**Background**

A rental firm hires out disinfection equipment to hospitals, schools and hotels. It needs a self-driving robot that fogs rooms with a dry disinfectant mist and carries UV-C lamps as a supplement. The robots travel standing in vans, go to a new site every few days and are used by people with little training. They are knocked, pushed and wiped down with oxidising disinfectant.

**Goals**

- Carry 16 litres of disinfectant.
- Give droplets below 10 microns, at 4 litres an hour or more, in all directions and from at least 1.3 m above the floor.
- Work for two hours on a charge at 3 litres an hour.
- Travel indoors at 0.5 m/s or faster, climb a 1:12 ramp with a full tank, and stay put there without power.
- Keep the lamps dark whenever a person is near.

**Constraints**

- In the van, at most 600 × 600 mm on the floor and 1,200 mm high.
- At most 60 kg with an empty tank.
- Upright on a 10 degree tilt in its tallest state.
- No driving over stair edges.
- A stop control within easy reach. After a stop or a computer failure, one person must still be able to push the robot away. The hand-hold takes 150 N.
- Emptied without tipping.
- Charges itself on the firm's docks, whose two contacts stand 102 and 126 mm above the floor.
- The operator's screen unit is exchanged on a VESA 75 mount.
- 200 robots a year. This is a premium product: a failed hire costs more than a better part.

The maker assembles and tests in house. It buys from the usual regional suppliers of castings, machined parts, mouldings and formed plastics, sheet metal, tube work, prints, extrusions, circuit boards and paint.

The designer's answer:

**Under 1.2 m in the van, over 1.3 m in the room**

The two heights decide the layout. A fixed head at 1.3 m doesn't fit the van, and a folding mast needs a joint in the mist duct, where condensate would collect. So the mast rises straight out of the body. Lowered, the robot is 1,087 mm high with the nozzles at about 1.07 m. The 1.3 m target alone needs some 230 mm of travel. I take 370 mm, because the same stroke lifts the two 288 mm UV lamps out of the body. Lowered, they are hidden inside it, safe from van straps.

A belt would drop the mast when the power fails unless it had a brake. A Tr14x3 screw has a lead angle of 4.4 degrees, so it holds at any friction above about 0.08, and the gearbox adds drag. The moving parts weigh about 5 kg, or 50 N. I size for 150 N: 150 × 3 mm / (2π × 0.3) = 0.24 N m, against 0.6 N m from a 30 W motor at 480 rpm. That gives 24 mm/s, or 15 s for the stroke. Two angular-contact bearings carry the screw at its foot, and a ball bearing steadies its top.

An aluminium carriage, 71 mm tall, runs on two 12 mm rods in polymer bushes. Their 0.1 mm of play becomes about 0.8 mm at the mast's top. At the collar it is 0.2 mm with the mast up and 0.7 mm with it down, so the mast may then touch the felt pads there, which stand 0.5 mm off.

**Fine mist, dry boards**

Ultrasonic discs at 1.7 MHz make droplets of about 3 microns, but only under a steady depth of liquid. In the tank that depth would change by more than 150 mm during a job. A pump therefore fills a small basin, where an overflow holds about 30 mm over ten discs. Placing the discs in the head would put liquid and 0.75 kg of atomiser on top of the mast. The basin stands under the mast instead, and mist rises through a straight duct: a 50 mm tube that slides through an O-ring on a fixed 56 mm pipe. Condensate runs back down. Six nozzles spread the mist all round.

The blower takes room air through louvres in the rear door, a filter and its own duct, so fog isn't drawn past the boards. A normally open valve drains the basin into the tank at any stop, all but the last 8 mm or so.

**Sixteen kilograms of liquid on a small base**

The heavy things go low: the battery between the wheels, the tank on the deck above it. Two driven wheels on the middle axle turn the robot on the spot, and four casters, 172 mm ahead and behind, hold it level. Rigid wheels would hang in the air at the foot of a ramp, where the chassis rises 172/12/2 = 7 mm over them. Mine sit on trailing arms that drop 13 mm and rise 9 mm. Each spring gives 83 N, which is 83 × 243/175 = 115 N at the wheel. A steel bar joins the arms, so a sideways push is also resisted by the wheels' 380 mm track.

Full, the robot weighs 70 kg and pulls back 57 N on the ramp. With about 20 N of rolling drag, each wheel needs 77 × 0.0825 / 2 = 3.2 N m, and the hub motors are rated at 5. At the ramp's foot the spring still gives 87 N at the wheel and the motor's weight 34 N, so the tyre needs a friction of about 39/121 = 0.32; the thrust acts on the arms too, which makes that a little less going forward and more in reverse. Holding takes 4.7 N m, against 10 N m from the two spring-applied brakes.

Those brakes would also stop a person from moving a dead robot. A button under the handle frees them while it is held, fed from the battery ahead of every relay.

**People and stairs**

There are two red buttons, one on the chest and one on the left side near the handle. Either opens two relays in series and cuts wheels, lift, mist and lamps, while the computer stays on. Five presence radars of 120 degrees, set about 72 degrees apart, overlap all round, and any one of them opens the lamp circuit. Two floor sensors look 245 mm ahead of the front casters, against an estimated stop of 160 mm on a wet floor. Six more look straight down. The robot backs at no more than 0.3 m/s.

**Two hundred a year**

At this volume the frame needs no tools: a 4.76 mm laser-cut steel chassis, aluminium decks and sawn slotted profile between them. The large skins are vacuum formed in 3 mm ABS, since injection tools of that size wouldn't pay. A formed shell can't close all round, so the lower body is a left and a right half, held by bonded ribs. The tank is rotationally moulded HDPE, seamless and resistant to the liquid. I do pay for moulds for the PP basin, its ABS hood and the glass-filled nylon handle, which must be tight or strong. Small visible pieces with curved backs are printed, and most are painted. The mast has its own extrusion, which gives lamp channels and screw ports in one section.

Motors, casters, battery, pump, blower, atomiser, sensors and screen are bought.

Five leads reach the carriage in a drag chain with a 30 mm bend. Those for lamps and camera climb inside the mast, outside the duct. Two harnesses pass the tank at the rear posts.

The base is built up to the tank. The tower, with mist unit, lift and mast, is built on a bench and lowered on, and then the skins above the skirt close. In service the door opens on filler, basin and blower. The front cover comes off for the control board and the computer once the screen is lifted. With the bottom ring off, a wheel drops out of its open slot, and the battery comes out from below once the tank is drained.

**Against the brief**

- Tank, 16 l: about 16.3 l by estimate. To be tested on the first moulding, as the margin is thin.
- Droplets and output: the atomiser is rated at 5 l/h; both to be tested at the nozzles.
- Outlet height: met, 1.44 m raised.
- Van size: met, 512 × 518 × 1,087 mm; the larger base below takes up all 600 mm, so the tolerance of its skins must stay inside that.
- Dry mass: 54 kg estimated, and about 58 kg with the larger base below; to be tested by weighing.
- Two hours at 3 l/h: to be tested; 25.6 V × 30 Ah / 320 W = 2.4 h. With full mist and both lamps, 450 W, it is only 1.7 h. Worn to 80%, the battery gives 1.9 h at 3 l/h, so it must be exchanged sooner, at 640 Wh.
- Speed: met, 417 degrees/s on a 165 mm tyre is 0.6 m/s.
- Ramp: met for torque and holding; wet grip to be tested. The larger base below has its casters 41 mm further out, so the chassis rises 213/12/2 = 9 mm at the ramp's foot and the tyres need about 41/(79 + 34) = 0.36 there. At the ramp's top the wheels must rise the same 9 mm, which is all their travel, so the spring cups must be shortened.
- 10 degree tilt, mast up: estimated to fall from 12.5 degrees; to be tested. Facing uphill, the dry robot rocks back on its suspension before that.
- Stairs and lamp cut-out: to be tested, the lamps also with someone low down on the left, where the second stop button stands under a radar. Backing, the rear sensors lead the casters by 208 − 155 = 53 mm, against at least 160/4 = 40 mm to stop; the sensors' delay has to be worked out, and on the larger base they must move out with the casters.
- Stop within reach: met. The front button is 784 mm up, but from behind one would have to reach round the body to it. So a second button, in series with the first, sits on the left side, 790 mm up and about 130 mm from the handle's end. With the handle down at 640 mm, as the tipping below demands, that becomes about 180 mm, still within reach.
- Pushing away: met, at about 20 N on the level and 77 N up the ramp with a full tank. With a flat battery, the release button needs a charger's lead in the skirt's socket.
- Handle, 150 N: about 7 MPa in the bow (150 × 198/4 N mm over some 1,100 mm³); to be tested. At 640 mm there is no deck under it, so a new mount must be drawn and worked out.
- Emptying: met for the tank, through a coupler below its floor; a little liquid stays in the basin. A small hole in the overflow's foot must drain that too, its size to be tried against the pump and against surface tension, which can hold back the last millimetres.
- Dock and VESA 75: met in their sizes, docking itself to be tested; the contact strips are 120 mm wide, which forgives a crooked approach.
- Knocks and wiping: not shown; skins, paint and seals are to be tested with blows and with the firm's disinfectant.
- Cost: not costed.

Three weak spots remain. With the casters trailing and the wheels blocked, a forward push of at most 530 × 155/877 = 94 N at the handle tips the dry robot. A 600 mm base, at 58 kg, would raise that to roughly 127 N, still short of the 150 N that the hand-hold takes. So the base must grow to 600 mm, at a cost in weight and in tight rooms, and the handle come down to about 640 mm, just over the door, with the release button in reach of the same hand. With the casters 41 mm further out, the 58 kg robot then takes at most 569 × (155 + 41)/640 = 174 N; a tipping test with the mast up must show that 150 N are left when it rocks on its springs. The wheels drop 13 mm before they lift, so it first leans 13/196, or 3.8 degrees. What that leaves must be worked out before the base is drawn; if it is under 150 N, the drop must shrink or the handle and the door's top sit lower. The head comes down over the screen's rear edge, so the lift's downward force is limited, to about 130 N with its weight. The screw would still hold a caught hand fast, so the control board reverses the lift as soon as its encoder shows it blocked; if a red button cuts that short, the hand stays held until the reset, and the first move after it is upward. Both are to be tested on the first robot, with a padded bar in place of the hand. A hand held through a stop remains a hazard: the lift needs a release that works without power. And two 8 W lamps treat only surfaces close by.

Open points, none of them in the model below yet:

- Holding up its release: the tipping, with the larger base's wheel travel, its rear floor sensors and the handle's mount; the rest in the basin; and the hand held by the lift.
- Not holding it up: none.

design.py (build123d, millimetres) builds the pieces and their assembly, and ends with product, the parts list, where each made piece names the folder of its shop programs. Its other words: bodies: what moves as one, the first standing still; joins: how the copies of a body hold; joints: a tree, each at 0 in the pose drawn; holds_by: the pair that keeps a setting, or hand, or load; flexible: thin and springy; stops: copies that meet at the end of a range; couples: gears, screws, belts and cables; rolls: how it runs on the floor; springs: their two ends; cables: drawn only; order: each copy with the way it comes from, and how far; show: about six seconds of the product at work; along: threaded on before the wire is fixed; tube: a soft hose that may be pinched shut; flexes: a piece that bends as the hinge; bends: pressed aside as the other moves; carries: the load of its use; yearly: how many are made in a year; spec: the ratings, loads, sizes and flows of such a product; drives: what moves each axis; tools: tool points with their payload; unit: two parts of one bought reducer or screw. Part 1 of 6:

FILE: design.py
"""Dry-mist disinfection robot: differential drive, 16 litre tank, lifting mast with UV lamps and a six-outlet head."""
import functools
import math
from bisect import bisect

from build123d import *


def pair(x, y):
    return [(x, y), (-x, y)]


def quad(x, y, about=(0, 0)):
    return [(about[0] + i * x, about[1] + j * y) for j in (-1, 1) for i in (1, -1)]


def circle_of(r, angles, about=(0, 0)):
    return [(about[0] + r * math.cos(math.radians(a)), about[1] + r * math.sin(math.radians(a))) for a in angles]


# ---------------------------------------------------------------- stock
PLATE, SHEET, THICK_SHEET, FOIL = 4.76, 1.9, 3.04, 0.61
WALL, RIB, BOND = 3, 6, 0.15  # formed shells, their bonded ribs and the glue line
CLEAR = {3: 3.4, 4: 4.5, 5: 5.5, 6: 6.6}

# ---------------------------------------------------------------- levels of the frame
POST, BASE_POST, TANK_POST, TOWER_POST = 20, 120, 192, 463
CHASSIS_TOP = 71
CHASSIS_Z = CHASSIS_TOP - PLATE
MAIN_Z = CHASSIS_TOP + BASE_POST
MAIN_TOP = MAIN_Z + PLATE
MID_Z = MAIN_TOP + TANK_POST
MID_TOP = MID_Z + PLATE
TOP_Z = MID_TOP + TOWER_POST
TOP_TOP = TOP_Z + PLATE

# ---------------------------------------------------------------- skin
# Rows: height, half width, reach to the front, reach to the rear, fullness (2 is an ellipse).
RING_ROWS = [(24, 225, 225, 225, 2.65), (30, 234, 234, 234, 2.65), (38, 243, 243, 243, 2.65), (50, 250, 250, 250, 2.65),
             (64, 253, 253, 253, 2.65), (100, 256, 256, 256, 2.65)]
SKIRT_ROWS = [(60, 256.4, 256.4, 256.4, 2.65), (220, 253.4, 253.4, 253.4, 2.65)]
LOWER_ROWS = [(170, 265, 265, 265, 2.65), (191, 254, 254, 254, 2.65), (220, 238, 238, 238, 2.58), (250, 221, 221, 221, 2.48),
              (280, 209, 209, 209, 2.38), (310, 202, 202, 202, 2.32), (360, 199, 199, 200, 2.3), (450, 197, 197, 198, 2.3),
              (560, 196, 196, 196, 2.3), (760, 194, 194, 194, 2.3)]
UPPER_ROWS = [(460, 195, 195, 195, 2.3), (560, 194, 194, 194, 2.3), (660, 193, 193, 193, 2.3), (740, 192, 188, 192, 2.3),
              (812, 189, 179, 189, 2.3), (866, 184, 166, 185, 2.3), (950, 174, 144, 176, 2.3)]
RING_SPACER, SKIRT_SPACER = 35, 95
RING_FLOOR, RING_TOP = CHASSIS_Z - RING_SPACER - WALL, 77
SKIRT_Z, SKIRT_TOP, LOWER_Z = 79, MAIN_Z - 0.2, MAIN_Z + 0.2
SLOT_Z, SLOT_END, LIGHT_LINE = CHASSIS_TOP + SKIRT_SPACER, -8, 4
SONAR_X, SONAR_Z, SONAR_PITCH, SONAR_D = (47, 140, 213), 124.5, 19, 12
INSERT_TOP, INSERT_FOOT, INSERT_SLOT, INSERT_SLOT_Z = 234, 256, (182, 8), 50
CHARGE_PLATE, CHARGE_Z, CHARGE_FACE = (180, 116), 120, 261
STRIP, STRIP_Z, STUD_PITCH = (120, 11), (102, 126), 90
HATCH_W, HATCH_TOP, HATCH_X, HATCH_Z, HATCH_SEAT, HATCH_INSERT = 132, 150, 78, (90, 155), 5, 4.5  # four sunk screws; the plate covers the way to the fuses
SWITCH_X, SWITCH_Z, SWITCH_D = -125, 110, 19
WAIST_Z, WAIST_SLOPE = 633, 0.55  # the upper shell's lower edge
WAIST_EDGE = [(-210, 492), (-141, 545), (-75, 587), (0, 624), (100, 673), (210, 727)]  # the lower shell's upper edge: y, z
TRIM_UP, TRIM_DOWN, TRIM_WALL = 62, 38, 2
SHOULDER_Z, SHOULDER_SLOPE = 862, 0.27
CROWN_Z, CROWN_SLOPE, CROWN = 894, 0.16, (143, 146, 162, 2.3)  # the flat top of the shoulder
TOP_PANEL = 2
SPINE_EDGE = [(27, LOWER_Z), (12, 206), (7.5, 240), (7.5, 300), (7.5, 400), (9, 452), (12, 485)]  # half width, z
LIGHT_Z, LIGHT_W = (283, 419), 13
DEPTH_Z, DEPTH_BEZEL, DEPTH_CAMERA = 496, (68, 22), (52, 15, 22)
DOOR_Y, DOOR_Z, DOOR_R, DOOR_GAP = 24, (298, 612), 25, 1.5
PULL_Z, PULL_TURN, PULL_D = 582, 140, 25  # finger pull of the door
LOUVRES, LOUVRE, LOUVRE_Y, LOUVRE_PITCH = 7, 34, 55, 12  # the blower's air intake in the door
CHEST_W, CHEST_Z, CHEST_R, CHEST_CREASE = 116, 634, 44, (-173, 842)
STOP_Z, STOP_D, STOP_HOLE, STOP_SEAT = 784, 38, 22.3, -182
INDICATOR, INDICATOR_Z = (8, 22), 681
SCREEN, SCREEN_AT, SCREEN_TILT, SCREEN_R, GLASS, TRAY_RIM = (272, 215), (0, -80, 921), 15, 16, 4, 13
VESA, VESA_Y = 75, -62  # VESA 75, M4
HANDLE_Z, HANDLE_H, HANDLE_T, HANDLE_BOLT, HANDLE_LEG = TOP_TOP, 34, 18, (99, 141), (28, 18)
HANDLE_END, HANDLE_REACH = (137, 152), 228
HANDLE_FILLET, HANDLE_BOSS, HANDLE_BOSS_FILLET = WALL / 2, (14.8, 15.8), 1  # inside corners, and one wall more outside; bosses of the sleeves, and their roots

# ---------------------------------------------------------------- mast and head
MAST_Y, MAST, MAST_FLATS, MAST_WALL = 98, (162, 104), (92, 56), 2.4
MAST_Z, MAST_TOP, STROKE = 528, 995, 370
CHANNEL, PORT = (40, 26), (55, 27)  # lamp channels: width, depth; screw ports
COLLAR_TOP, COLLAR_PLAY, COLLAR_WALL = 949, 2, 3
COLLAR_FLOAT, WIPER = 1, (1, 0.4)  # the collar is centred on the mast before it is screwed down; its wiper: thickness, nip
COLLAR_SEAL, COLLAR_SEAL_GAP = (4, 10), 2.8  # foam tape between collar and shoulder, squeezed by 30 %
GLIDE, GLIDE_Z, LAMP_RIB = (32, 40, 1.5), 925, (4.5, 12)  # felt pads in the collar, 0.5 off the mast; rib for the screws of the lamp sockets
HEAD_R, BOWL_H, BAND_H, HEAD_H = 108, 31, 22, 92
CAP_CONE = ((96, 70), (43, HEAD_H))
HEAD_COVER = (80, 1)  # the disc that is let into the cap
NOZZLES, NOZZLE_R, NOZZLE_D, NOZZLE_SHANK, NOZZLE_BORE = 6, 73, 23, 18, 14
HEAD_SCREW_R, HEAD_SCREW_ANGLES = 98, (30, 150, 210, 330)
CAMERA_Z, CAMERA_FACE, CAMERA_D, CAMERA_FLATS, CAMERA_L, BARREL_D = 8, -109, 64, 61, 48, 71
TONGUE, TONGUE_END = (34, 36), -123  # how the chest panel leans back, and where the shoulder's notch ends
DRAFT, BEND, PILOT = 1.5, 1.25, 2.5  # degrees on mouldings; inside radius in thicknesses; hole for a 2.9 tapping screw

# ---------------------------------------------------------------- running gear
TRACK, WHEEL_D, TYRE_W, AXLE_FLATS = 380, 165, 44, 10
AXLE_Z = WHEEL_D / 2
ARM_X, ARM_T, PIVOT_Y, PIVOT_Z, PIVOT_D, PIVOT_BUSH = 156, 20, -175, 96, 10, (12, 9, 18)  # bush: outside, length, flange
TAIL_Y, TAIL_Z, TAIL_END, TAIL_HOLE = 68, (99, 111), 82, 11
BLOCK, BLOCK_GAP, BLOCK_FLOOR, BLOCK_SCREW_X = (46, 26, 38), 22.3, 8, 17
ROD_D, ROD_L, ROD_BELOW, THIN_NUT, DROOP_RING = 8, 130, 16, 4, (16, 5)
SPRING_WIRE, SPRING_D, SPRING_COILS, SPRING_FREE, SPRING_FITTED = 1.8, 16, 18, 100, 60  # 83 N, which is 115 N at the wheel; 87 N at the foot of a 1:12 ramp
CUP, CUP_BORE = (20, 50), (17, 47)
ROLL_BAR, ROLL_BAR_Y = (13, 12.7), -143  # twists between the arms, 35 N for each mm that the wheels differ: a push from the side goes into the drive wheels' wide track
ROLL_PAD, ROLL_SCREWS, ROLL_THREAD = 52, 16, 15  # its ends: length, screws from the middle, depth of their threads
DROOP = round(math.degrees(math.asin((TAIL_Z[0] - CHASSIS_TOP - THIN_NUT - DROOP_RING[1]) / (TAIL_Y - PIVOT_Y + DROOP_RING[0] / 2))), 2)  # 13 at the wheel
BUMP = round(math.degrees(math.asin((SPRING_FITTED - CUP_BORE[1]) / (TAIL_Y - PIVOT_Y + CUP[0] / 2))), 2)  # 9 at the wheel
HUB_BRAKE = (78, 24, 22)  # outside, bore, length; inside the stator
CASTER_Y = 172  # ahead of the axle and behind it, so that the sprung wheels cannot throw the robot over on a slope
CASTERS, CASTER_D, CASTER_TRAIL, CASTER_HOLES, CASTER_ROOM = pair(95, -CASTER_Y) + pair(108, CASTER_Y), 50, 17, 21, 45
CHASSIS_HALF, DECK_HALF, VENT = 243, 243, 7
BASE_POSTS, TANK_POSTS, TOWER_POSTS = pair(120, -85) + pair(120, 113), quad(132, 130), pair(112, -50) + pair(112, 115)
POST_BORE, POST_THREAD = 5, 15
RING_SCREWS = pair(62, -214) + pair(160, -140) + pair(186, 122) + [(0, 190)]
CLIFF_SENSORS, CLIFF_D, CLIFF_H = pair(35, -214) + pair(188, -132) + pair(60, 208), 12, 16
AHEAD_X, AHEAD_D, AHEAD_L = 78, 7, 16  # two more look out of the insert's slot, 18 degrees down, at the floor 245 ahead of the trailing front casters
BATTERY, BATTERY_Y, BATTERY_LEAD, STRAP_Y, STRAP_W, STRAP_SCREW_X = (200, 265, 100), -1, 70, (-48, 70), 30, 116
BATTERY_PAD, BATTERY_PAD_X, BATTERY_GAP = (40, 24, 5), 70, 3.4  # the foam is squeezed by a third
BAY, BAY_SCREW_X, BAY_SCREW_Y, BAY_EAR, BAY_Z, UNIT_FOOT = (203, 269), 114, (-112, 35, 94), 20, CHASSIS_Z - PLATE, 3.5
DRIVER, DRIVER_Y, DRIVER_HOLES = (130, 96, 28), -20, (72, 30)
SPEAKERS, SPEAKER, SPEAKER_EARS = pair(45, 88), (70, 50, 28), 32
LIDAR_Y, LIDAR_SPACER, LIDAR_HOLES, LIDAR_POSTS = -185, 60, (25, 22), (43, 20)
LIDAR_WINDOW, LIDAR_CARRIER, CARRIER_HOLES = (106, 64), (108, 92), (30, 38)
LIDAR_Z = CHASSIS_Z + LIDAR_SPACER + THICK_SHEET
BOARD, BOARD_SPACER = 1.6, 10
POWER_BOARD, POWER_BOARD_Y, CONTROL_BOARD, CONTROL_BOARD_Z, BOARD_EDGE = (160, 80), 192, (150, 100), 655, 5
CHASSIS_CABLE_HOLES, WHEEL_CABLE_X, WHEEL_CABLE_NOTCH, HARNESS, GROMMET = pair(25, 152), 119, 20, [(110, 142), (-144, 107)], 22
STUD_BOSS, STUD_SEAT, STRIP_T, LUG, STUD_NUT = 10.2, 249, 2.28, 0.8, 3.2

# ---------------------------------------------------------------- tank and mist unit
PAD, PAD_R, PAD_GAP, PADS = (50, 40, 6.5), 5, 5, [(0, 138), (0, -138), *pair(148, -10)]  # the foam is squeezed by a quarter
TANK_R, TANK_FRONT, TANK_WALL, TANK_EDGE, TANK_NOTCH, WELL_D = 190, -174, 3.5, 12, (141, 139, 38), 76
TANK_Z, TANK_H = MAIN_TOP + PAD_GAP, TANK_POST - 2 * PAD_GAP
FILLER, FILLER_BORE, SUCTION, DRAIN, LEVEL, FITTING_D = (135, 55), 42, (60, -28), (98.8, -16), (-105, 0), 12
NECK_L, NECK_SHOULDER, WELL_DRAFT = 72, 42, 2
SPILL_AT, SPILL_R, SPILL_FLOOR, SPILL_H, SPILL_WALL, SPILL_END = (143, 108), 38, 10, 20, 2.5, 50  # a cup round the filler, and its tube to the floor
OUTLET, OUTLET_L, BIG_HOSE, BIG_HOSE_IN = (-136, 30), 14, (12, 9), 16  # in the right wheel's well, over openings in chassis and bottom ring; the main deck drains there too
HOSE_CLAMP, CLAMP_SET = (13.4, 7), 2  # outside, width; from the hose's end
SHIELD_X, SHIELD_W, SHIELD_Z, SHIELD_LIP, SHIELD_SCREWS = -120, 44, 76, 12, [(-95, OUTLET[1] + k * 13) for k in (1, -1)]  # between the outlet and the battery
COUPLER_X, COUPLER_Z, COUPLER_D, COUPLER_L = -200, 98, 18, 26  # a hose that is plugged in here empties the tank
PORT_D, PORT_SEAL = 16, 1.5  # hole of a sealing grommet, and its flange
BASIN_Y, BASIN, BASIN_R, BASIN_WALL, BASIN_SPACER, BASIN_RIM, BASIN_EARS = 110, (166, 86), 10, 2.5, 95, (180, 100, 3), (90, 48)
BASIN_H = BASIN_SPACER + BASIN_RIM[2]
OVERFLOW, OVERFLOW_D, LIQUID, OVERFLOW_STUB = (71, 0), 14, 56, 18
ATOMISER, ATOMISER_X, ATOMISER_BOSSES = (140, 76, 24), -9, [(-49.5, 0), (31.5, 0)]
AIR_WINDOW, AIR_AT, BASIN_PORTS = (24, 24), (-20, 78), [(-20, 76), (-20, 13)]  # y, z on the basin's walls
AIR_FLANGE, AIR_SEAL, AIR_GAP = (38, 32), 4, 2.75
GASKET, GASKET_GAP, HOOD_STOP, HOOD_RISE, SOCKET_H = 4, 2.6, 9, 12, 16
HOOD_FILLET, GATE_TAB = BASIN_WALL / 2, (16, 6, 3)  # inside corners, and one wall more outside; the tab that takes the gate: width, reach beyond the rim, corners
HOOD_Z = MID_TOP + BASIN_H + GASKET_GAP
STANDPIPE, STANDPIPE_Z, STANDPIPE_TOP = (56, 2), HOOD_Z + HOOD_RISE + BASIN_WALL, 975
SPRAY_TUBE, SPRAY_TUBE_Z, SPRAY_TUBE_TOP = (50, 2), 570, MAST_TOP + 30
GLAND, GLAND_SOCKET, GLAND_LAND, GLAND_PLAY, SEAL_SEAT = (63, 23), 12, 3, 0.2, (53.4, 2.65)
LEAD_IN = (1, 3)  # on the spray tube's end and in the gland's mouth: across, along
BLOWER_AT, BLOWER_D, BLOWER_W, BLOWER_HOLES = (-128, BASIN_Y + AIR_AT[0], MID_TOP + 104), 70, 26, 22  # the scroll stands over its outlet, and drains into the basin
INTAKE_X, INTAKE_Y, INTAKE_Z, INTAKE_WALL, INTAKE_SCREWS = -105, (33, 73), (436, 522), 2, [(-114, 25), (-132, 25)]  # leads outside air from the door to the blower
INTAKE_TURN, INTAKE_MOUTH, INTAKE_RIM, INTAKE_SEAL, INTAKE_GAP, FILTER_T = 254, (38, 84), 5, 4, 3, 8
GUARD_T, GUARD_X, GUARD_Y, GUARD_Z, GUARD_D, GUARD_SCREWS = 0.91, (-81, -72.5), (-35, 14), (-37.5, -2), 62, [(-58, 0), (35, 0)]
PUMP_AT, PUMP_EARS, VALVE_AT, VALVE_EARS, BOOSTER_AT, BOOSTER_HOLES = (146, -14), 27, (DRAIN[0], 22), 17, (-22, -112), (62, 22)
HOSE, HOSE_IN, PUMP, PUMP_PORT, VALVE, VALVE_PORT, ELBOW_REACH = (8, 5), 8, (40, 42, 42), 10, (24, 24, 38), 12.6, 14

# ---------------------------------------------------------------- lift
LIFT_Y, GUIDE_X, GUIDE_D, GUIDE_BUSH, BUFFER = 12, 58, 12, (14, 15, 20), (22, 10)
SCREW_D, LEAD, SCREW_NECK = 14, 3, (10.2, 3)  # Tr14x3 to DIN 103, root 10.5; a plain neck at each end is the bearing's shoulder
GUIDE_SPIGOT = (9, 4)  # g6, in reamed holes of both decks
CARRIAGE_Z = MID_TOP + BUFFER[1] + 1
CARRIAGE_H, CARRIAGE_BACK, CARRIAGE_WEB, CARRIAGE_SCREWS = TOWER_POST - STROKE - 2 * (BUFFER[1] + 1), 35, 15, (32, (18, 56))
NUT_BODY, NUT_FLANGE, NUT_SCREWS = (22, 25), (42, 5), circle_of(16, (45, 135, 225, 315))
NIP = 0.2  # the thrust bearings stand so far out of their seat, so that the cap clamps them
BEARING, HOUSING, HOUSING_FLANGE, HOUSING_SCREWS = (8, 22, 7), (34, 17), (56, 6), circle_of(23, (45, 135, 225, 315))
MOTOR_SPACER, MOTOR_SCREWS, HOLDER, HOLDER_SCREWS = 45, circle_of(14, (0, 90, 180, 270)), (44, 10), pair(16.5, 0)
MOTOR_Z = MID_Z - MOTOR_SPACER - THICK_SHEET
FLAG_Y, FLAG_DROP, LIMIT_Z = -49, 26, (456.5, 842)  # the switches trip 3 and 7 before the buffers
BRACKET_W, BRACKET_FOOT, BRACKET_HOLE, MAST_CABLE = 84, CARRIAGE_Z + 8, 68, (-36, -24)
SEAT_STOCK = 0.8  # the bracket's seat is milled square to its leg after bending
RISER_X, RISER_Z, RISER_SCREW_X, CABLE_PITCH, SERVICE_HOLE = -21, 495, -7, 4.5, 64
CHAIN, CHAIN_ROOM, CHAIN_R, CHAIN_X, CHAIN_Z = (30, 10), (25, 7), 30, -88, (444, 668)  # drag chain: section, bend, middle of its moving and its fixed end
CHAIN_END, CHAIN_EARS, BOND_X = 20, [(20, 6), (20, -6)], -54
CHAIN_Y = [LIFT_Y + CARRIAGE_BACK - CHAIN[1] / 2 - k * 2 * CHAIN_R for k in (0, 1)]
CHAIN_GUIDE_Z, CHAIN_GUIDE_SCREWS = (440, 684), [(-10, 600), (-10, 674)]
PORT_CORE, PORT_THREAD, CHANNEL_FLOOR = 4.2, 15, MAST[0] / 2 - CHANNEL[1]
LAMP_D, LAMP_L, LAMP_TOP, LAMP_X, LEAD_HOLE = 16, 288, 948 - MAST_Z, 69, 8  # T5 tube with G5 caps
LAMP_BOOT, BOOT_NIP = (18, 14.2, 10), 0.6  # seals each cap to its socket
HOLDER_SCREW_Z, HOLDER_LEAD_Z = (LAMP_TOP - LAMP_L - 21, LAMP_TOP + 21), (LAMP_TOP - LAMP_L - 7, LAMP_TOP + 7)
PLUG_Z, PLUG_SCREW_Z = ((44, 102), (414, MAST_TOP - MAST_Z - 0.3)), (80, 458)  # plugs fill the lamp channels at the wiper, with the mast up and with it down
PLUG_GRIP, PLUG_FALL, PLUG_POCKET = 20, 8, 19
LAMP_WINDOW, LAMP_WINDOW_TOP = (24, 13, 2), 956 - MAST_Z  # a blue pane over the lamp's end, which stays in sight above the collar
COLLAR_SCREWS = quad(97, 18)
BOWL_FLOOR, HEAD_SCREW_Z, CAMERA_SCREW_DEPTHS = 4, 14, (16, 38)
MANIFOLD_Z, MANIFOLD_REST, MANIFOLD_R, MANIFOLD_WALL, MANIFOLD_GAP, NECK_Z, NECK_END = 46, 42, 91, 2.5, 4.6, 10, 10

# ---------------------------------------------------------------- panels, door and small fittings
PANEL_X, PANEL_Z, PANEL_FLANGE = TOWER_POSTS[0][0] + POST / 2, (545, 760), (182, 90)
PANEL_SCREWS, SEAM_SCREWS = [(y, z) for y in (-50, 115) for z in (575, 730)], [(171, 12), (171, 34)]
COVER_PIN, COVER_RIB_Z, TRIM_LINK, TRIM_LINK_Z, WASHER = (171, -28), PANEL_Z[1] - SHEET - RIB - 2, (28, 70), 645, 1
COVER_SCREW, COVER_SHELF, COVER_INSERT, COVER_BARB, COVER_FINGER = (18, -104), (56, 4), 5.6, 0.6, 24  # the front cover snaps onto two pins; two screws under the screen lock it
BALLAST, BALLAST_AT, BALLAST_EARS = (40, 110, 24), (32, 652), 61
TRAY_Y, TRAY_Z, TRAY_W, TRAY_SCREWS = TOWER_POSTS[0][1] - POST / 2, (442, 852), 244, [(x, z) for z in (470, 650, 825) for x in (112, -112)]
COMPUTER, COMPUTER_Z, COMPUTER_HOLES = (150, 100, 44), 540, (82, 35)
ROUTER, ROUTER_Z, ROUTER_EARS = (90, 60, 22), 760, 52
TRAY_CABLE_HOLES, PANEL_CABLE_HOLE, MOTOR_CABLE_Y, SCREEN_CABLE_Y = pair(86, 598) + [(80, 722)], (-12, 700), LIFT_Y - 43, -89
HINGE, HINGE_SPACER, HINGE_PIN, GOOSENECK, DOOR_OPEN = (-183, -14), 15, 6, (43, 57), 95
HINGE_Z, HINGE_BUSH, HINGE_PIN_L, PIN_COLLAR = (MID_TOP + HINGE_SPACER, PANEL_Z[0] + SHEET), (8, 4.5, 11), 12, (9, 1.5)
ARM_ANGLE, ARM_W, DOOR_STOP_R = -25, GOOSENECK[1] - GOOSENECK[0], 34  # a second pin at each hinge stops the open door
DOOR_STOP = circle_of(DOOR_STOP_R, [ARM_ANGLE + DOOR_OPEN + math.degrees(math.asin((ARM_W + HINGE_PIN) / 2 / DOOR_STOP_R))], HINGE)[0]
DOOR_RIB_Z, RIB_W, CATCH_AT = [z + PIN_COLLAR[1] + 1 for z in HINGE_Z], 12, (179, 12)
KEEPER_Y = 30
CLIP_Z = PIN_COLLAR[1] + 1 + PLATE + 0.4  # groove of the ring that keeps the door on its pins
RAIL_T, RAIL_Y, RAIL_SCREWS = 12.7, (-110, -14), (-76, -46)
FOOT_SCREW, FOOT_BEVEL, FOOT_TURNS = (128, 160), 30, (93, 177)  # a rib, bevelled to the flare, holds each lower shell under the doorway
LINTEL_Z, LINTEL_SCREW, LINTEL_TURNS, LINK_SCREW = 616, (158, 90), (109, 179.5), (12, 183)  # and over it
LINTEL_BRACKET, LINTEL_HOLES = (36, 26), [(LINTEL_SCREW[1] + k * 9, LINTEL_Z - 18) for k in (-1, 1)]
PRESENCE, PRESENCE_AT = (20, 30, 8), [(830, 112), (830, 180), (830, 248), (745, 320), (745, 400)]  # z, turn: radars that look through the upper shells, their axes 72 degrees apart
RELEASE_Z, RELEASE_TURN, RELEASE_L = 835, 212, 18  # button under the handle that frees the wheel brakes while it is held
REAR_STOP_Z, REAR_STOP_TURN, REAR_STOP_NUT = 790, 112, WALL + 0.6  # second stop button, for a person at the handle; its ring nut bears on the curved shell at both sides
SOCKET_X, SOCKET_L = -160, 20  # for a charger's lead, beside the power switch
DEPTH_FACE, LIGHT_SCREWS, LIGHT_BOARD_Y, LIGHT_BOARD = -197, (274, 428), -187, (16, 166)
SCREEN_CABLE_HOLE, LCD, LENS_DEPTH, HANDLE_HOLE = 20, (256, 196, 9), 6, 10.2
LCD_FRONT_SCREW, LCD_REAR_SCREW, LCD_GRIP = (120, -88), (110, -9.5), 4  # x, y from below; x, z from behind
STOP_KEY, LAP = (3.2, 24.1), 0.2  # notch of a 22.3 panel hole to IEC 60947-5-1; glue line under a formed shell

# ---------------------------------------------------------------- plugs on the boards, from the middle of each
POWER_PLUGS = {"battery": (-62, -28), "wheels": (52, -28), "mist": (63, -28), "feed": (-18, -33), "charge": (-60, 34), "switch": (-22, 35), "stop": (-8, 35), "link": (58, 35),
               "brakes": (20, -34), "release": (-40, 34.5), "socket": (-43.5, -33)}
CONTROL_PLUGS = {"lift": (68, -27), "pump": (68, -11), "valve": (68, -1), "door": (68, 9), "basin level": (68, 20), "left lamp": (68, 32),
                 "feed": (-68, -28), "mist": (-68, -13), "blower": (-68, -3), "tank level": (-68, 7), "right lamp": (-68, 19), "wheels": (-68, 31),
                 "computer": (-45, -43), "light bar": (-20, -43), "light line": (5, -43), "sonar": (25, -43), "lower limit": (45, -43),
                 "upper limit": (45, 43), "indicator": (25, 43), "screen": (8, 43), "router": (-15, 43), "camera": (-4, 43), "lidar": (34.4, 43), "presence": (-48, 43),
                 "link": (-7.5, -43), "bond": (-31, -43), "cliff": (6, 32)}
LIGHT_PLUG = (0, 67)

# ---------------------------------------------------------------- helpers
UP = (Align.CENTER, Align.CENTER, Align.MIN)
DOWN = (Align.CENTER, Align.CENTER, Align.MAX)


def steps(a, b, count):
    return [a + (b - a) * k / count for k in range(count + 1)]


def slanted(z, slope, y=0):
    """The plane that rises toward the rear by slope and is z high over the middle; its origin lies at y."""
    return Plane((0, y, z + slope * y), x_dir=(1, 0, 0), z_dir=(0, -slope, 1))


def blend(rows, z):
    """The row at z, on smooth curves that pass through the given rows and never overshoot them."""
    k = min(max(bisect([r[0] for r in rows], z) - 1, 0), len(rows) - 2)
    h = rows[k + 1][0] - rows[k][0]
    t = (z - rows[k][0]) / h

    def slope(j, i):
        p, q = ((rows[m + 1][i] - rows[m][i]) / (rows[m + 1][0] - rows[m][0]) for m in (max(j - 1, 0), min(j, len(rows) - 2)))
        return 2 * p * q / (p + q) if p * q > 0 else 0

    return [(1 + 2 * t) * (1 - t) ** 2 * rows[k][i] + t * (1 - t) ** 2 * h * slope(k, i)
            + t * t * (3 - 2 * t) * rows[k + 1][i] + t * t * (t - 1) * h * slope(k + 1, i) for i in range(1, len(rows[0]))]


def oval(a, front, rear, n, turn):
    """A point of a rounded square, turn degrees from the front toward +x."""
    s, c = math.sin(math.radians(turn)), -math.cos(math.radians(turn))
    r = (abs(s / a) ** n + abs(c / (front if c < 0 else rear)) ** n) ** (-1 / n)
    return r * s, r * c


def skin_at(rows, z, turn, inset=0.0):
    """A point of the skin at height z, or of the surface that lies inset under it."""
    at = lambda h, t: Vector(*oval(*blend(rows, h), t), h)
    point, h = at(z, turn), z
    for _ in range(3 if inset else 0):
        normal = (at(h, turn + 0.05) - at(h, turn - 0.05)).cross(at(h + 0.05, turn) - at(h - 0.05, turn)).normalized()
        h = z + inset * normal.Z
        point = at(h, turn) - normal * inset
    return point


def turn_at(rows, z, x, rear=False):
    """The turn at which the skin is x from the middle."""
    low, high = 0, 90
    for _ in range(30):
        mid = (low + high) / 2
        low, high = (mid, high) if skin_at(rows, z, 180 - mid if rear else mid).X < abs(x) else (low, mid)
    return math.copysign(180 - low if rear else low, x)


def skin_plane(rows, z, turn):
    """The upright plane that touches the skin there; its z points outward."""
    along = skin_at(rows, z, turn + 0.05) - skin_at(rows, z, turn - 0.05)
    return Plane(skin_at(rows, z, turn), x_dir=along, z_dir=along.cross(Vector(0, 0, 1)))


def skin_place(rows, z, turn, inset=0.0):
    """The place that lies inset under the skin, square to it; its z points outward."""
    normal = (skin_at(rows, z, turn + 0.05) - skin_at(rows, z, turn - 0.05)).cross(skin_at(rows, z + 0.05, turn) - skin_at(rows, z - 0.05, turn))
    return at(*skin_at(rows, z, turn), normal.normalized()) * Pos(0, 0, -inset)


def rim_at(rows, height, turn, inset=0.0):
    """Where the skin meets a trim line whose height depends on y."""
    z = height(0)
    for _ in range(12):
        z = height(skin_at(rows, z, turn, inset).Y)
    return skin_at(rows, z, turn, inset)


def curve(points, closed=False):
    return Edge.make_spline(points, periodic=closed, parameters=list(range(len(points) + closed)))


def girth(rows, z, inset=0.0):
    """The whole section of the skin at z."""
    return Face(Wire([curve([skin_at(rows, z, t, inset) for t in steps(180, 540, 60)[:-1]], True)]))


def skin_section(rows, z, inset=0.0):
    return Pos(0, 0, -z) * girth(rows, z, inset)


def band(rows, z, turns, outer, inner):
    """A piece of wall in section, between two turns and two insets."""
    count = max(round((turns[1] - turns[0]) / 6), 6)
    a, b = ([skin_at(rows, z, t, inset) for t in steps(*turns, count)] for inset in (outer, inner))
    return Face(Wire([curve(a), Edge.make_line(a[-1], b[-1]), curve(b[::-1]), Edge.make_line(b[0], a[0])]))


def wall(rows, heights, turns, outer, inner, pitch=18):
    return Solid.make_loft([band(rows, z, turns, outer, inner).outer_wire()
                            for z in steps(*heights, max(round((heights[1] - heights[0]) / pitch), 4))])


def holes(points, d, z=0):
    """Through holes along z in the piece that is being built."""
    for point in points:
        add(Pos(point[0], point[1], z) * Solid.make_cylinder(d / 2, 2000, Plane.XY.offset(-1000)), mode=Mode.SUBTRACT)


def bores(places, d, depth):
    """Blind holes that run down the -z of each place."""
    for place in places:
        add(place * Solid.make_cylinder(d / 2, depth + 0.5, Plane.XY.offset(-depth)), mode=Mode.SUBTRACT)


def at(x, y, z, way=(0, 0, 1)):
    """A place whose z points along way; its y points up if way is level."""
    across = Vector(0, 0, 1).cross(Vector(way))
    return Plane((x, y, z), x_dir=across if across.length else (1, 0, 0), z_dir=way).location


def cone(x, y, z0, z1, d0, d1):
    return Pos(x, y, z0) * Solid.make_cone(d0 / 2, d1 / 2, z1 - z0)


def inside_corners(part):
    """The edges at which two faces meet in a sharp hollow corner."""
    sides = {}
    for face in part.faces():
        for edge in face.edges():
            sides.setdefault(edge, []).append(face.normal_at(edge @ 0.5))
    return [edge for edge, normals in sides.items()
            if normals[0].get_angle(normals[-1]) > 20 and part.solid().is_inside(edge @ 0.5 + (normals[0] - normals[-1]) * 0.1)]


def turned(profile):
    """Revolves (radius, z) corners about z into the piece that is being built."""
    add(Solid.revolve(Face(Wire.make_polygon([(r, 0, z) for r, z in profile])), 360, Axis.Z))


def bent(corners, thick):
    """The section of a bent sheet; corners lie on its middle line, and the inside radius is BEND x the thickness."""
    with BuildSketch() as section:
        with BuildLine():
            FilletPolyline(corners, radius=(BEND + 0.5) * thick)
        trace(line_width=thick)
    return section.sketch


def octagon(grow=0.0, r=8, stretch=1.0):
    """The outline of the mast, grown all round; on a slanted plane it is stretched along y."""
    w, d, front, side = MAST[0], MAST[1] * stretch, MAST_FLATS[0], MAST_FLATS[1] * stretch
    corners = [(w / 2, -side / 2), (w / 2, side / 2), (front / 2, d / 2)]
    corners += [(-x, y) for x, y in corners[::-1]] + [(-front / 2, -d / 2), (front / 2, -d / 2)]
    with BuildSketch() as outline:
        Polygon(*corners, align=None)
        if grow:
            offset(amount=grow, kind=Kind.INTERSECTION)
        fillet(outline.vertices(), r + grow)
    return outline.sketch


WAIST = slanted(WAIST_Z, WAIST_SLOPE)
SHOULDER = slanted(SHOULDER_Z, SHOULDER_SLOPE)
SHOULDER_SEAT = SHOULDER.offset(0.3)
CROWN_PLANE = slanted(CROWN_Z, CROWN_SLOPE)
SCREEN_PLANE = Plane(SCREEN_AT, x_dir=(1, 0, 0), z_dir=Vector(0, 0, 1).rotate(Axis.X, SCREEN_TILT))
VESA_PLANE = slanted(CROWN_Z, CROWN_SLOPE, VESA_Y)
VESA_PLACES = [VESA_PLANE.location * Pos(x, y) for x, y in quad(VESA / 2, VESA / 2)]
SCREEN_CABLE = slanted(CROWN_Z, CROWN_SLOPE, SCREEN_CABLE_Y).location
SONAR_PLANES = [skin_plane(SKIRT_ROWS, SONAR_Z, turn_at(SKIRT_ROWS, SONAR_Z, side * x)) for x in SONAR_X for side in (1, -1)]
SWITCH_PLANE = skin_plane(SKIRT_ROWS, SWITCH_Z, turn_at(SKIRT_ROWS, SWITCH_Z, SWITCH_X, rear=True))
COUPLER_PLACE = skin_place(SKIRT_ROWS, COUPLER_Z, turn_at(SKIRT_ROWS, COUPLER_Z, COUPLER_X, rear=True))
SOCKET_PLACE = skin_place(SKIRT_ROWS, SWITCH_Z, turn_at(SKIRT_ROWS, SWITCH_Z, SOCKET_X, rear=True))
AHEAD_PLACES = [skin_place(RING_ROWS, INSERT_SLOT_Z, turn_at(RING_ROWS, INSERT_SLOT_Z, side * AHEAD_X)) for side in (1, -1)]
RELEASE_PLACE = skin_place(UPPER_ROWS, RELEASE_Z, RELEASE_TURN)
REAR_STOP_PLACE = skin_place(UPPER_ROWS, REAR_STOP_Z, REAR_STOP_TURN)
PULL_PLACE = skin_place(LOWER_ROWS, PULL_Z, PULL_TURN)
INTAKE_PLACE = skin_place(LOWER_ROWS, sum(INTAKE_Z) / 2, INTAKE_TURN, WALL + INTAKE_GAP + 1.6)
COVER_PLACES = [slanted(CROWN_Z, CROWN_SLOPE, y).location * Pos(x, 0) for x, y in pair(*COVER_SCREW)]
STUDS = [(x, z) for z in STRIP_Z for x in (STUD_PITCH / 2, -STUD_PITCH / 2)]
HATCH_PLACES = [skin_plane(SKIRT_ROWS, z, turn_at(SKIRT_ROWS, z, side * HATCH_X, rear=True)).location for z in HATCH_Z for side in (1, -1)]
CAP_SLOPE = math.degrees(math.atan2(CAP_CONE[1][1] - CAP_CONE[0][1], CAP_CONE[0][0] - CAP_CONE[1][0]))
NOZZLE_Z = CAP_CONE[0][1] + (CAP_CONE[0][0] - NOZZLE_R) * math.tan(math.radians(CAP_SLOPE))
NOZZLE_PLACES = [Rot(0, 0, 360 / NOZZLES * k - 90) * Pos(NOZZLE_R, 0, NOZZLE_Z) * Rot(0, CAP_SLOPE, 0) for k in range(NOZZLES)]
HEAD_SCREWS = circle_of(HEAD_SCREW_R, HEAD_SCREW_ANGLES)
PORTS = quad(*PORT)
SKIRT_SCREWS = [oval(232, 232, 232, 2.65, side * t) for t in (20.5, 64, 118, 158) for side in (1, -1)]
RIB_SCREWS = [oval(171, 171, 171, 2.3, t) for t in (25, 70)]
CAMERA_SCREWS = [at(0, CAMERA_FACE + y, CAMERA_Z - CAMERA_FLATS / 2 - 2.2, (0, 0, -1)) for y in CAMERA_SCREW_DEPTHS]


# ================================================================ skin
def ring_windows():
    """Openings in the floor of the bottom ring for casters and wheels."""
    with BuildSketch() as windows:
        with Locations(*CASTERS):
            Circle(CASTER_ROOM)
        with Locations(SPILL_AT, OUTLET):
            Circle(15)
        with Locations(*pair(TRACK / 2, 0)):
            RectangleRounded(TYRE_W + 12, 160, 10)
        with Locations(*[(x + k * 11, y) for x, y in SPEAKERS for k in range(-2, 3)]):
            SlotOverall(44, VENT, rotation=90)
        with Locations(*[(k * 14, -95) for k in range(-5, 6)]):
            SlotOverall(40, VENT, rotation=90)
    return windows.sketch


def ring_body(inset, top):
    """The bottom ring as a solid, or the room inside it."""
    with BuildPart() as body:
        loft([girth(RING_ROWS, z, inset) for z in steps(RING_FLOOR + inset, top, 12)])
        fillet(body.faces().sort_by(Axis.Z)[0].edges(), 12 - inset)
    return body.part


def make_bottom_ring():
    with BuildPart() as ring:
        add(ring_body(0, RING_TOP))
        add(ring_body(WALL, RING_TOP + 2), mode=Mode.SUBTRACT)
        extrude(ring_windows(), amount=RING_TOP, mode=Mode.SUBTRACT)
        holes(RING_SCREWS, CLEAR[4])
        holes(CLIFF_SENSORS, CLIFF_D)
        bores([p * Pos(0, 0, 2) for p in AHEAD_PLACES], AHEAD_D, 8)
    return ring.part


def make_skirt():
    with BuildPart() as skirt:
        loft([girth(SKIRT_ROWS, z) for z in (SKIRT_Z, SKIRT_TOP)])
        loft([girth(SKIRT_ROWS, z, WALL) for z in (SKIRT_Z - 2, SKIRT_TOP + 2)], mode=Mode.SUBTRACT)
        with Locations((0, SLOT_END, SLOT_Z)):  # the lidar's slot
            Box(600, 300, 50, align=(Align.CENTER, Align.MAX, Align.MIN), mode=Mode.SUBTRACT)
        bores([p.location * Pos(0, k * SONAR_PITCH / 2, 2) for p in SONAR_PLANES for k in (1, -1)], SONAR_D, 10)
        bores([p * Pos(0, 0, 2) for p in (SWITCH_PLANE.location, SOCKET_PLACE)], SWITCH_D, 10)
        bores([COUPLER_PLACE * Pos(0, 0, 2)], COUPLER_D + 0.5, 10)
        with Locations((0, CHARGE_FACE, HATCH_TOP)):
            Box(HATCH_W, 60, 100, align=DOWN, mode=Mode.SUBTRACT)
        bores([p * Pos(0, 0, 2) for p in HATCH_PLACES], HATCH_INSERT, 10)
    return skirt.part


def make_front_insert():
    with BuildPart() as insert:
        add(wall(RING_ROWS, (RING_FLOOR + 0.5, RING_TOP - 1), (-38, 38), -2.2, -0.18, 4))
        with BuildSketch(Plane.XZ) as face:
            Polygon((-INSERT_FOOT / 2, RING_FLOOR + 1), (INSERT_FOOT / 2, RING_FLOOR + 1),
                    (INSERT_TOP / 2, RING_TOP - 1.5), (-INSERT_TOP / 2, RING_TOP - 1.5), align=None)
            fillet(face.vertices(), 4)
            with Locations((0, INSERT_SLOT_Z)):
                RectangleRounded(*INSERT_SLOT, 2, mode=Mode.SUBTRACT)
        extrude(amount=300, mode=Mode.INTERSECT)
    return insert.part


def make_charging_plate():
    with BuildPart() as plate:
        with BuildSketch(Plane.XZ.offset(-CHARGE_FACE)):
            with Locations((0, CHARGE_Z)):
                RectangleRounded(*CHARGE_PLATE, 10)
        extrude(amount=14)
        fillet(plate.faces().sort_by(Axis.Y)[-1].edges(), 2)
        add(wall(SKIRT_ROWS, (CHARGE_Z - 60, CHARGE_Z + 60), (155, 205), -0.04, 20, 60), mode=Mode.SUBTRACT)
        with BuildSketch(Plane.XZ.offset(-CHARGE_FACE)):  # seats of the contact strips
            with Locations(*[(0, z) for z in STRIP_Z]):
                RectangleRounded(STRIP[0] + 0.6, STRIP[1] + 0.6, 2.3)
        extrude(amount=1.2, mode=Mode.SUBTRACT)
        for x, z in STUDS:  # seats of the nuts
            with Locations(at(x, STUD_SEAT, z, (0, 1, 0))):
                Cylinder(STUD_BOSS / 2, CHARGE_FACE - STUD_SEAT - 2, align=UP)
        bores([at(x, CHARGE_FACE, z, (0, 1, 0)) for x, z in STUDS], CLEAR[4], 20)
        bores([p * Pos(0, 0, 12) for p in HATCH_PLACES], 6.4, 12 - HATCH_SEAT)
        bores([p * Pos(0, 0, HATCH_SEAT) for p in HATCH_PLACES], CLEAR[3], 8)
    return plate.part


def spine_outline(grow=0.0):
    """The black spine seen from the front: a waisted strip under the sensor's bezel."""
    edge = [(blend([(z, x) for x, z in SPINE_EDGE], z)[0] + grow, z) for z in (LOWER_Z, 198, 206, 222, 240, 270, 330, 400, 452, 485)]
    with BuildSketch() as outline:
        with BuildLine():
            for side in (1, -1):
                Polyline([(side * x, z) for x, z in edge[:1] + [(edge[0][0] + 12, LOWER_Z - 9)]] + [(0, LOWER_Z - 9)])
                Spline([(side * x, z) for x, z in edge])
                Polyline((side * edge[-1][0], edge[-1][1]), (side * edge[-1][0], DEPTH_Z), (0, DEPTH_Z))
        make_face()
        with Locations((0, DEPTH_Z)):
            SlotOverall(DEPTH_BEZEL[0] + 2 * grow, DEPTH_BEZEL[1] + 2 * grow)
    return outline.sketch


def door_outline(shrink=0.0):
    """The door seen from the side: y, z."""
    with BuildSketch() as outline:
        with Locations((DOOR_Y + 150, sum(DOOR_Z) / 2)):
            RectangleRounded(300 - 2 * shrink, DOOR_Z[1] - DOOR_Z[0] - 2 * shrink, DOOR_R - shrink)
    return outline.sketch


def door_louvres():
    """Seen from the side: y, z."""
    with BuildSketch() as louvres:
        with Locations((LOUVRE_Y, sum(INTAKE_Z) / 2)):
            with GridLocations(0, LOUVRE_PITCH, 1, LOUVRES):
                SlotOverall(LOUVRE, VENT)
    return louvres.sketch


def waist_edge(y):
    return blend(WAIST_EDGE, y)[0]


@functools.cache
def make_left_shell():  # a formed shell cannot close all round, so it has a seam at the back
    with BuildPart() as shell:
        add(wall(LOWER_ROWS, (LOWER_Z, 735), (-3, 183), 0, WALL, 9))
        split(bisect_by=Plane.YZ.offset(BOND))
        with BuildSketch(Plane.YZ):
            with BuildLine():
                edge = Spline([(y, waist_edge(y)) for y in steps(-210, 210, 21)])
                Polyline(edge @ 1, (210, 760), (-210, 760), edge @ 0)
            make_face()
            add(door_outline())
        extrude(amount=280, both=True, mode=Mode.SUBTRACT)
        extrude(Plane.XZ * spine_outline(0.3), amount=280, mode=Mode.SUBTRACT)
    return shell.part


def make_right_shell():
    with BuildPart() as shell:
        add(mirror(make_left_shell(), Plane.YZ, mode=Mode.PRIVATE))
    return shell.part


def make_door():
    with BuildPart() as door:
        add(wall(LOWER_ROWS, (DOOR_Z[0] - 6, DOOR_Z[1] + 6), (92, 268), 0, WALL))
        extrude(Plane.YZ * door_outline(DOOR_GAP), amount=280, both=True, mode=Mode.INTERSECT)
        extrude(Plane.YZ * door_louvres(), amount=-280, mode=Mode.SUBTRACT)
        bores([PULL_PLACE * Pos(0, 0, 2)], PULL_D, 10)
    return door.part


def light_window(sides=0.0, ends=0.0):
    return Plane.XZ * Pos(0, sum(LIGHT_Z) / 2) * Face.make_rect(LIGHT_W - 2 * sides, LIGHT_Z[1] - LIGHT_Z[0] - 2 * ends)


def make_spine():
    with BuildPart() as spine:
        add(wall(LOWER_ROWS, (LOWER_Z, DEPTH_Z + 14), (-12, 12), 0, 2 * WALL + LAP, 10))
        with BuildPart(mode=Mode.SUBTRACT):  # rebates that the two shells lap into
            add(wall(LOWER_ROWS, (LOWER_Z - 3, DEPTH_Z + 18), (-14, 14), -2, WALL + LAP, 10))
            extrude(Plane.XZ * spine_outline(), amount=280, mode=Mode.SUBTRACT)
        with BuildSketch(Plane.XZ):  # the lap flanges
            Polygon((-36, 200), (-22, 200), (-22, 185), (22, 185), (22, 200), (36, 200), (20, 240), (20, DEPTH_Z - 9), (-20, DEPTH_Z - 9), (-20, 240), align=None)
            add(spine_outline(-0.1))
        extrude(amount=280, mode=Mode.INTERSECT)
        extrude(light_window(), amount=280, mode=Mode.SUBTRACT)
        with BuildSketch(Plane.XZ.offset(-DEPTH_FACE - 2)):  # socket of the depth camera
            with Locations((0, DEPTH_Z)):
                RectangleRounded(DEPTH_CAMERA[0] + 6, DEPTH_CAMERA[1] + 5, 4)
        extrude(amount=-14)
        with Locations((0, DEPTH_FACE, DEPTH_Z)):
            Box(DEPTH_CAMERA[0] + 0.3, 60, DEPTH_CAMERA[1] + 0.3, mode=Mode.SUBTRACT)
        for z in LIGHT_SCREWS:  # posts of the light board
            with Locations(at(0, LIGHT_BOARD_Y, z, (0, -1, 0))):
                Cylinder(3.5, LIGHT_BOARD_Y - skin_at(LOWER_ROWS, z, 0, WALL).Y, align=UP)
        bores([at(0, LIGHT_BOARD_Y, z, (0, 1, 0)) for z in LIGHT_SCREWS], PILOT, 9)
    return spine.part


def make_indicator_lens():
    with BuildPart() as lens:
        with BuildSketch():
            SlotOverall(INDICATOR[1], INDICATOR[0], rotation=90)
        extrude(amount=-LENS_DEPTH)
    return lens.part


def make_light_guide():
    with BuildPart() as guide:
        add(wall(LOWER_ROWS, (LIGHT_Z[0] - 4, LIGHT_Z[1] + 4), (-4, 4), 0, WALL + 2, 10))
        extrude(light_window(BOND, 0.4), amount=280, mode=Mode.INTERSECT)
    return guide.part


def chest_outline(grow=0.0):
    with BuildSketch() as outline:
        with Locations((0, CHEST_Z + 200)):
            RectangleRounded(CHEST_W + 2 * grow, 400 + 2 * grow, CHEST_R + grow)
    return outline.sketch


def handle_windows():
    with BuildSketch() as windows:
        with Locations(*pair(HANDLE_BOLT[0], HANDLE_Z + HANDLE_LEG[1] / 2)):
            RectangleRounded(HANDLE_LEG[0] + 4, HANDLE_LEG[1] + 4, 4)
    return windows.sketch


def upper_half(rear, heights, inset, thick, low, high):
    """Half of a band of the upper skin between two slanted planes."""
    with BuildPart() as half:
        add(wall(UPPER_ROWS, heights, (87, 273) if rear else (-93, 93), inset, inset + thick, 25))
        split(bisect_by=Plane.XZ.offset(-BOND if rear else BOND), keep=Keep.BOTTOM if rear else Keep.TOP)
        split(bisect_by=low, keep=Keep.TOP)
        split(bisect_by=high, keep=Keep.BOTTOM)
    return half.part


def make_front_shell():  # the cover of the boards; a formed shell cannot close all round, so it has a seam at each side
    with BuildPart() as shell:
        add(upper_half(False, (515, 875), 0, WALL, WAIST, SHOULDER))
        extrude(Plane.XZ * chest_outline(0.3), amount=280, mode=Mode.SUBTRACT)
    return shell.part


def make_rear_shell():
    with BuildPart() as shell:
        add(upper_half(True, (620, 930), 0, WALL, WAIST, SHOULDER))
        extrude(Plane.XZ * handle_windows(), amount=-280, mode=Mode.SUBTRACT)
        bores([RELEASE_PLACE * Pos(0, 0, 2)], SWITCH_D, 10)
        bores([REAR_STOP_PLACE * Pos(0, 0, 2)], STOP_HOLE, 10)
        with Locations(REAR_STOP_PLACE * Pos(0, STOP_KEY[1] - STOP_HOLE / 2 - 2, 0)):
            Box(STOP_KEY[0], 4, 10, mode=Mode.SUBTRACT)
    return shell.part


TRIM_PLANES = slanted(WAIST_Z - TRIM_DOWN, WAIST_SLOPE), slanted(WAIST_Z + TRIM_UP, WAIST_SLOPE)


def trim_notch():
    with BuildSketch() as notch:
        with Locations((0, DEPTH_Z - 10)):
            RectangleRounded(DEPTH_BEZEL[0] + 2, DEPTH_BEZEL[1] + 21, 9)
    return notch.sketch

def make_front_trim():
    with BuildPart() as trim:
        add(upper_half(False, (480, 710), WALL + BOND, TRIM_WALL, *TRIM_PLANES))
        extrude(Plane.XZ * trim_notch(), amount=280, mode=Mode.SUBTRACT)
    return trim.part


def make_rear_trim():
    with BuildPart() as trim:
        add(upper_half(True, (585, 815), WALL + BOND, TRIM_WALL, *TRIM_PLANES))
    return trim.part


def make_chest_panel():
    with BuildPart() as panel:
        add(wall(UPPER_ROWS, (CHEST_Z - 12, CHEST_CREASE[1] + 4), (-27, 27), 0, WALL + LAP + 2, 25))
        with BuildPart(mode=Mode.SUBTRACT):  # rebate that the front shell laps into
            add(wall(UPPER_ROWS, (CHEST_Z - 16, CHEST_CREASE[1] + 8), (-29, 29), -2, WALL + LAP, 25))
            extrude(Plane.XZ * chest_outline(), amount=280, mode=Mode.SUBTRACT)
        with BuildSketch(Plane.XZ):  # the lap flange ends under the shoulder
            add(chest_outline(8))
            with Locations((0, 806 + 150)):
                Rectangle(200, 300, mode=Mode.SUBTRACT)
            add(chest_outline(-0.1))
        extrude(amount=280, mode=Mode.INTERSECT)
        crease = Plane((0, *CHEST_CREASE), x_dir=(1, 0, 0), z_dir=(0, 1, 1))
        split(bisect_by=crease, keep=Keep.BOTTOM)
        extrude(panel.faces().filter_by(crease)[0], amount=60, dir=(0, *TONGUE))  # the tongue that leans back to the top panel
        split(bisect_by=CROWN_PLANE.offset(-BOND), keep=Keep.BOTTOM)
        with BuildPart():  # a shelf that reaches under the shoulder for the cover's screws
            with BuildSketch(slanted(CROWN_Z, CROWN_SLOPE, COVER_SCREW[1]).offset(-WALL)):
                with Locations((0, -26)):
                    RectangleRounded(COVER_SHELF[0], 68, 4)
            extrude(amount=-COVER_SHELF[1])
            split(bisect_by=Plane((0, CHEST_CREASE[0] + 4, CHEST_CREASE[1]), x_dir=(1, 0, 0), z_dir=(0, TONGUE[1], -TONGUE[0])))
        bores([p * Pos(0, 0, -WALL) for p in COVER_PLACES], COVER_INSERT, COVER_SHELF[1] + 1)
        with Locations(at(0, STOP_SEAT, STOP_Z, (0, 1, 0))):  # flat seat of the stop button
            Cylinder(17, 5, align=UP)
            Cylinder(16, 10, align=DOWN, mode=Mode.SUBTRACT)
        bores([at(0, STOP_SEAT + 5, STOP_Z, (0, -1, 0))], 34, 10)
        bores([at(0, STOP_SEAT, STOP_Z, (0, -1, 0))], STOP_HOLE, 10)
        with BuildSketch(Plane.XZ):
            with Locations((0, STOP_Z + STOP_KEY[1] - STOP_HOLE / 2 - 2)):
                Rectangle(STOP_KEY[0], 4)
            with Locations((0, INDICATOR_Z)):
                SlotOverall(INDICATOR[1] + 0.3, INDICATOR[0] + 0.3, rotation=90)
        extrude(amount=280, mode=Mode.SUBTRACT)
    return panel.part


def shoulder_at(s, turn, inset=0.0):
    """A point of the shoulder's slope in the plane of its rim; s runs from 0 at the rim to 1 at the flat top."""
    def point(s, turn):
        foot = shoulder_foot(round(turn, 3))
        f = s - 0.2 * s * (1 - s)
        x, y = (a + (b - a) * f for a, b in zip((foot.X, foot.Y), oval(*CROWN, turn)))
        low = SHOULDER_SEAT.origin.Z + SHOULDER_SLOPE * (y - SHOULDER_SEAT.origin.Y)
        return Vector(x, y, low + (CROWN_Z + CROWN_SLOPE * y - low) * s)

    normal = (point(s, turn + 0.05) - point(s, turn - 0.05)).cross(point(s + 0.01, turn) - point(s - 0.01, turn)).normalized()
    up = Vector(0, -(SHOULDER_SLOPE + (CROWN_SLOPE - SHOULDER_SLOPE) * s), 1).normalized()
    level = normal - up * normal.dot(up)
    return SHOULDER_SEAT.to_local_coords(point(s, turn) - level * (inset / level.length ** 2))


@functools.cache
def shoulder_foot(turn):
    return rim_at(UPPER_ROWS, lambda y: SHOULDER_Z + SHOULDER_SLOPE * y, turn)


def shoulder_body(inset, start):
    """The shoulder as a solid, or the room that lies inset under it."""
    top = Plane((SHOULDER_SEAT.location.inverse() * CROWN_PLANE.offset(-inset).location))
    with BuildPart() as body:
        add(Solid.make_loft([Wire([curve([shoulder_at(s, t, inset) for t in steps(0, 360, 48)[:-1]], True)]) for s in steps(start, 1.1, 5)]))
        split(bisect_by=top, keep=Keep.BOTTOM)
        fillet(body.faces().filter_by(GeomType.PLANE).sort_by(Axis.Z)[-1].edges(), 8 - inset)
    return body.part


def shoulder_cuts():
    """In the plane of the rim: the opening for the collar, and the notch for the chest panel."""
    along = lambda y: SHOULDER_SEAT.to_local_coords(Vector(0, y, CROWN_Z + CROWN_SLOPE * y - WALL / 2)).Y
    with BuildSketch() as cuts:
        with Locations((0, along(MAST_Y))):
            add(octagon(COLLAR_PLAY + COLLAR_WALL + COLLAR_SEAL_GAP, stretch=along(1) - along(0)))
        with Locations((0, along(TONGUE_END) - 50)):
            RectangleRounded(CHEST_W + 1, 100, 4.2)
    return cuts.sketch


def make_shoulder():
    local = SHOULDER_SEAT.location.inverse()
    with BuildPart() as shoulder:
        add(shoulder_body(0, -0.1))
        split(bisect_by=Plane.XY)
        add(shoulder_body(WALL, -0.2), mode=Mode.SUBTRACT)
        extrude(shoulder_cuts(), amount=100, both=True, mode=Mode.SUBTRACT)
        bores([local * p for p in VESA_PLACES + COVER_PLACES], CLEAR[5], 6)
        bores([local * SCREEN_CABLE], SCREEN_CABLE_HOLE, 6)
    return shoulder.part


def make_top_panel():
    local = CROWN_PLANE.location.inverse()
    stretch = math.hypot(1, CROWN_SLOPE)
    with BuildPart() as panel:
        with BuildSketch():
            add(Face(Wire([curve([(x, y * stretch) for x, y in (oval(*(v - 2 for v in CROWN[:3]), CROWN[3], t) for t in steps(0, 360, 48)[:-1])], True)])))
            with Locations((0, (MAST_Y - CROWN_SLOPE * TOP_PANEL / 2) * stretch + 0.2)):
                add(scale(octagon(COLLAR_PLAY + COLLAR_WALL + 1.2), (1, stretch, 1), mode=Mode.PRIVATE), mode=Mode.SUBTRACT)
            with Locations((0, MAST_Y + 50)):  # open behind the collar
                Rectangle(MAST_FLATS[0] + 44, 60, mode=Mode.SUBTRACT)
        extrude(amount=TOP_PANEL)
        bores([local * p * Pos(0, 0, TOP_PANEL) for p in VESA_PLACES + COVER_PLACES], CLEAR[5], 6)
        bores([local * SCREEN_CABLE * Pos(0, 0, TOP_PANEL)], SCREEN_CABLE_HOLE, 6)
    return panel.part


LCD_TAPS = [at(x, y, -GLASS - LCD[2], (0, 0, -1)) for x, y in pair(*LCD_FRONT_SCREW)] + [at(x, LCD[1] / 2, z, (0, 1, 0)) for x, z in pair(*LCD_REAR_SCREW)]


def make_screen_tray():
    local = SCREEN_PLANE.location.inverse()
    foot = Plane(local * VESA_PLANE.offset(TOP_PANEL).location)
    w, d = SCREEN
    with BuildPart() as tray:
        for inset, mode in ((0, Mode.ADD), (WALL, Mode.SUBTRACT)):
            with BuildPart(mode=mode):
                for depth, less in ((GLASS - inset, 0), (GLASS + TRAY_RIM - inset / 2, 0), (GLASS + TRAY_RIM + 7 - inset, 30)):
                    with BuildSketch(Plane.XY.offset(-depth)):
                        RectangleRounded(w - 2 * (less + inset), d - 2 * (less + inset), SCREEN_R - inset + less / 3)
                loft(ruled=True)
                with BuildSketch(foot.offset(inset)):  # the pedestal
                    RectangleRounded(130 - 2 * inset, 104 - 2 * inset, 14 - inset)
                extrude(amount=24)
        with BuildSketch(Plane.XY.offset(-GLASS)):  # the ledge under the gasket of the glass
            RectangleRounded(w - 1, d - 1, SCREEN_R - 0.5)
            RectangleRounded(LCD[0] + 2, LCD[1] + 2, 3, mode=Mode.SUBTRACT)
        extrude(amount=-WALL)
        with Locations(*LCD_TAPS):  # bosses of the screen's sunk screws
            Cylinder(5, 7, align=UP)
        bores([p * Pos(0, 0, 12) for p in LCD_TAPS], 6.4, 12 - LCD_GRIP)
        bores([p * Pos(0, 0, LCD_GRIP) for p in LCD_TAPS], CLEAR[3], LCD_GRIP + 0.5)
        bores([local * p * Pos(0, 0, TOP_PANEL + WALL) for p in VESA_PLACES + COVER_PLACES], CLEAR[4], 4)
        bores([local * SCREEN_CABLE * Pos(0, 0, TOP_PANEL + WALL)], SCREEN_CABLE_HOLE, 4)
    return tray.part
